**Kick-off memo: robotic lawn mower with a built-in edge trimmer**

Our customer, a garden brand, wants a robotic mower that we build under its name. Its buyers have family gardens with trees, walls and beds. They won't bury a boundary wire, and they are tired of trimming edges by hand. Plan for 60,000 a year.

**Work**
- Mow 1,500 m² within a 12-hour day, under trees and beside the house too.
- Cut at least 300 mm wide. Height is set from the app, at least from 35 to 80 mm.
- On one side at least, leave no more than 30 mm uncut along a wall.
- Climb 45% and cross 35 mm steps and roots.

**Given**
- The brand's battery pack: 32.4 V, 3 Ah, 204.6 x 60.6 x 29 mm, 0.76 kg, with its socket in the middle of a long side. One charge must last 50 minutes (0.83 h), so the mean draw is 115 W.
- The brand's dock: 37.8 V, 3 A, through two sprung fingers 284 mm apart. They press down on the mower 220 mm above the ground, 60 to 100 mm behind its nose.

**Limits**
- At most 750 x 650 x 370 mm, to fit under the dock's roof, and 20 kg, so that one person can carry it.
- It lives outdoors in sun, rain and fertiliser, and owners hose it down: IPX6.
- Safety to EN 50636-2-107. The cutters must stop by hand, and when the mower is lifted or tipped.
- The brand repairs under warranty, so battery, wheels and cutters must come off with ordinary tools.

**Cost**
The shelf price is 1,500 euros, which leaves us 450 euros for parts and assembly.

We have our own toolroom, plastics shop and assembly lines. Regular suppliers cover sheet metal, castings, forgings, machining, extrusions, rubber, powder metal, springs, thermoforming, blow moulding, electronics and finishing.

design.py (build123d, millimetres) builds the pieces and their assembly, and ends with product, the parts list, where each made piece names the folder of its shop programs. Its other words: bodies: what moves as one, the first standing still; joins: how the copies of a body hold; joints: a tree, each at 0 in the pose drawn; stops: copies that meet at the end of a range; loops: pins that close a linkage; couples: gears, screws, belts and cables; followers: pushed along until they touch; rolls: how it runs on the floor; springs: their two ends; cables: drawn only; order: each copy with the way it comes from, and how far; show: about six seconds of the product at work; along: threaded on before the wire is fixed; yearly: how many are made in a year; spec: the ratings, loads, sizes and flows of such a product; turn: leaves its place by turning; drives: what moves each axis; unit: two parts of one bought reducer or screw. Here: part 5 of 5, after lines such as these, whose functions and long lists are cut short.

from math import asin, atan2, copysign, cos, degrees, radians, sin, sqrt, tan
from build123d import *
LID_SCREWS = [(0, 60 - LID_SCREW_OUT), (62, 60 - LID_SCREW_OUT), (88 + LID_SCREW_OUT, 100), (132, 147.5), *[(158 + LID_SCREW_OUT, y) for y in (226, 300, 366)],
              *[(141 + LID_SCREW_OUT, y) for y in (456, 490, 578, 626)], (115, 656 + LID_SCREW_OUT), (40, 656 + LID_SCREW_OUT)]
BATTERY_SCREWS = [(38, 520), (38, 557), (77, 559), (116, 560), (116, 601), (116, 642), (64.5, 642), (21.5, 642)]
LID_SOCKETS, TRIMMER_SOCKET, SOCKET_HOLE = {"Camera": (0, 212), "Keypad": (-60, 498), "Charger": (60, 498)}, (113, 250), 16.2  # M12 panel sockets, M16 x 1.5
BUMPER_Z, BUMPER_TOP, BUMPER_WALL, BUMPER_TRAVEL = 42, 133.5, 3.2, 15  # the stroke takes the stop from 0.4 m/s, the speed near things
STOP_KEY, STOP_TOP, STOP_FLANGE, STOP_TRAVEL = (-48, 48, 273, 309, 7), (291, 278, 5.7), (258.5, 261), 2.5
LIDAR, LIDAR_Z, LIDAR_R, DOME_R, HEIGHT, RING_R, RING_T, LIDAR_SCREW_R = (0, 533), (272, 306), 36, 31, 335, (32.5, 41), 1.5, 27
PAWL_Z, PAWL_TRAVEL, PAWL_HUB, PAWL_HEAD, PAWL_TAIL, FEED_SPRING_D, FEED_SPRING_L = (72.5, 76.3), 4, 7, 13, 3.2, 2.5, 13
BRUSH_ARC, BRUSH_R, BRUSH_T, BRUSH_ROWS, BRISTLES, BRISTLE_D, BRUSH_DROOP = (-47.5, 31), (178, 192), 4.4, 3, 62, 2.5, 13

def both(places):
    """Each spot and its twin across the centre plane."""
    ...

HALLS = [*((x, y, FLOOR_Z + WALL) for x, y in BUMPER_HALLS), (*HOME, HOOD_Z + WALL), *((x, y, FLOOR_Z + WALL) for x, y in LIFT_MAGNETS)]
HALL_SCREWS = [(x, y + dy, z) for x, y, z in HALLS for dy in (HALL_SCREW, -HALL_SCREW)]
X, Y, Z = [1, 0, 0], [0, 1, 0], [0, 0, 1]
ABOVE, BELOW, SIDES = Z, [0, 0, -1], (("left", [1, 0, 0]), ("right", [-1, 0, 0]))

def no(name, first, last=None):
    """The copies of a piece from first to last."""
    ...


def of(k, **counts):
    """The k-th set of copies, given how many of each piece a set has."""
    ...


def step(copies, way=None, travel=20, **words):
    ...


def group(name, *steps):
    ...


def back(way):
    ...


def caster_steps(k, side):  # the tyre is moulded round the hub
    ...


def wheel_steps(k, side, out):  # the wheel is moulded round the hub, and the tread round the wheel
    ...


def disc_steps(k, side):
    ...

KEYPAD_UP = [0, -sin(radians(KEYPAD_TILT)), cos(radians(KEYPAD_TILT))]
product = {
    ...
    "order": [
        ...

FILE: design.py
        group("deck", step("Deck carrier-1"), step("Magnet-5", ABOVE), step("Magnet screw-5", ABOVE), step(no("Disc seal", 1, 2), BELOW), *(step(of(k, Disc_motor=1, Disc_rotor=1), ABOVE, 30) for k in (0, 1)),
              step(no("Disc motor screw", 1, 6), BELOW), step(no("Disc hub", 1, 2), BELOW), step(no("Hub washer", 1, 2), BELOW), step(no("Hub end screw", 1, 2), BELOW), step(no("Hub set screw", 1, 2), X, 16),
              step("Lift bracket-1", ABOVE), step("@linkage", ABOVE, 60), step(no("Bracket screw", 5, 10), ABOVE, 60)),
        step("@deck", BELOW, 120), step(no("Bracket screw", 1, 4), BELOW, 60), step("Link pin-9", X, 60), step("Pin clip-9", Y, 20), step(no("Grommet", 1, 2), ABOVE),
        step("Deck shield-1", BELOW, 30), step(no("Shield screw", 1, 6), BELOW),
        *(s for k, (side, _) in enumerate(SIDES) for s in caster_steps(k, side)),
        step(["Power board-1", "Antenna-1", *no("Hall board", 1, len(HALLS))], ABOVE, 70),
        step([*no("Power board screw", 1, 5), *no("Antenna screw", 1, 2), *no("Hall board screw", 1, len(HALL_SCREWS))], ABOVE), step(["Battery grommet-1", "Rim seal-1"], ABOVE),
        group("lid", step("Lid-1"), step([*no("Socket seal", 1, 3), "Vent seal-1", "LiDAR gasket-1"], ABOVE), step([*(f"{name} socket-1" for name in LID_SOCKETS), "Vent-1"], ABOVE, 25), step(no("Socket nut", 1, 3), BELOW),
              step(["LiDAR base-1", "LiDAR scanner-1", "LiDAR dome-1"], ABOVE), step(no("LiDAR screw", 1, 4), BELOW, 90)),
        step("@lid", ABOVE, 100), step(no("Lid screw", 1, len(both(LID_SCREWS))), ABOVE),
        group("keypad", step("Keypad-1"), step("Display window-1", KEYPAD_UP), step("Key mat-1", back(KEYPAD_UP))), group("stop holder", step("Stop holder-1"), *(step(of(k, Stop_switch=1, Switch_plunger=1), ABOVE) for k in (0, 1))),
        *(group(f"{side} contact", step(of(k, Charging_contact=1)), step(of(k, Terminal_screw=1), BELOW), step(of(k, Terminal_nut=1), ABOVE)) for k, (side, _) in enumerate(SIDES)),
        group("top", step("Top panel-1"), step("@keypad", ABOVE), step("Keypad board-1", back(KEYPAD_UP)), step(no("Keypad screw", 1, 4), back(KEYPAD_UP)),
              step("Keypad tray-1", back(KEYPAD_UP), 30), step([*no("Grommet", 3, 4), "Vent seal-2"], back(KEYPAD_UP)), step("Vent-2", back(KEYPAD_UP)),
              step("Rain plate-1", ABOVE), step(no("Rain stud", 1, 2), ABOVE), step(no("Stud nut", 1, 2), BELOW),
              step("Stop key-1", BELOW, 30), step(no("Stop spring", 1, 2), BELOW), step("@stop holder", BELOW), step(no("Stop holder screw", 1, 2), BELOW),
              step("Cowl-1", ABOVE), step(no("Cowl screw", 1, 4), BELOW), step("Dome ring-1", ABOVE),
              step(["Left winglet-1", "Right winglet-1"], BELOW), step("@left contact", BELOW), step("@right contact", BELOW), step(no("Winglet screw", 1, 4), BELOW)),
        group("body", step("Shell-1"), step("Camera-1", ABOVE, 40), step("Fascia-1", back(Y), 40), step("Window-1", back(Y)), step(no("Nose screw", 1, 4), ABOVE, 45), step("Band-1", ABOVE, 60),
              step("@top", ABOVE, 60), step(no("Top screw", 1, 8), BELOW, 50)),
        step([f"{name} plug-1" for name in LID_SOCKETS], ABOVE),  # on the slack of their leads, just before the body comes down
        step("@body", ABOVE, 250), step(no("Shell screw", 1, 6), BELOW, 90), step("Apron-1", BELOW, 70), step(no("Apron screw", 1, 2), BELOW, 70),
        *(s for k, (side, out) in enumerate(SIDES) for s in (step(f"{side.title()} arch trim-1", out, 35), *wheel_steps(k, side, out))),
        group("trimmer", step("Trimmer base-1"), step(["Trimmer motor-1", "Trimmer rotor-1"], ABOVE, 60), step(no("Trimmer motor screw", 1, 3), BELOW), step("Trimmer pod-1", ABOVE, 110),
              step(no("Pod screw", 1, 2), BELOW, 90), *(step(no("Brush row", k), BELOW) for k in range(BRUSH_ROWS, 0, -1)), step("Trimmer guard-1", BELOW), step(no("Guard screw", 1, 4), BELOW),
              step("Line knife-1", BELOW), step(no("Knife screw", 1, 2), BELOW)),
        step("Trimmer plug-1", path=[[0, 0, -50], [130, 0, 0]]), step("@trimmer", X, 70), step(no("Trimmer screw", 1, 4), BELOW, 60),
        group("feed", step("Feed pawl-1"), step("Feed spring-1", ABOVE)),
        group("head", step("Spool housing-1"), step("@feed", BELOW, 30), step("Spool-1", BELOW, 30), step("Trimmer line-1", in_place="wound"), step("Spool cap-1", BELOW, 30)),
        step("@head", BELOW, 30), step("Spool screw-1", BELOW),
        *(s for k, (side, _) in enumerate(SIDES) for s in disc_steps(k, side)),
        group("battery", step("Battery-1"), step("Battery pad-1", ABOVE)), step("@battery", BELOW, 45), step("Battery gasket-1", BELOW), step("Battery cover-1", BELOW), step(no("Battery screw", 1, len(both(BATTERY_SCREWS))), BELOW),
    ],
    "show": [{"move": {"lift": -25, "scanner": 720}, "seconds": 1.5},
             {"move": {"roll": 700, "left disc": -1800, "right disc": -1800, "trimmer": -2880, "scanner": 2160}, "seconds": 3, "steady": True},
             {"move": {"bumper.slide": BUMPER_TRAVEL, "pawl": PAWL_TRAVEL, "stop key": -STOP_TRAVEL}, "seconds": 0.5},
             {"move": {"lift": 25, "bumper.slide": 0, "pawl": 0, "stop key": 0, "scanner": 2880}, "seconds": 1.5}],
    "spec": {"size": [680, 582, HEIGHT], "grams": 17800, "volts": 32.4, "watts": 115, "ip": 56, "run_hours": 0.83},  # the rating is IPX6, with no figure for dust
}
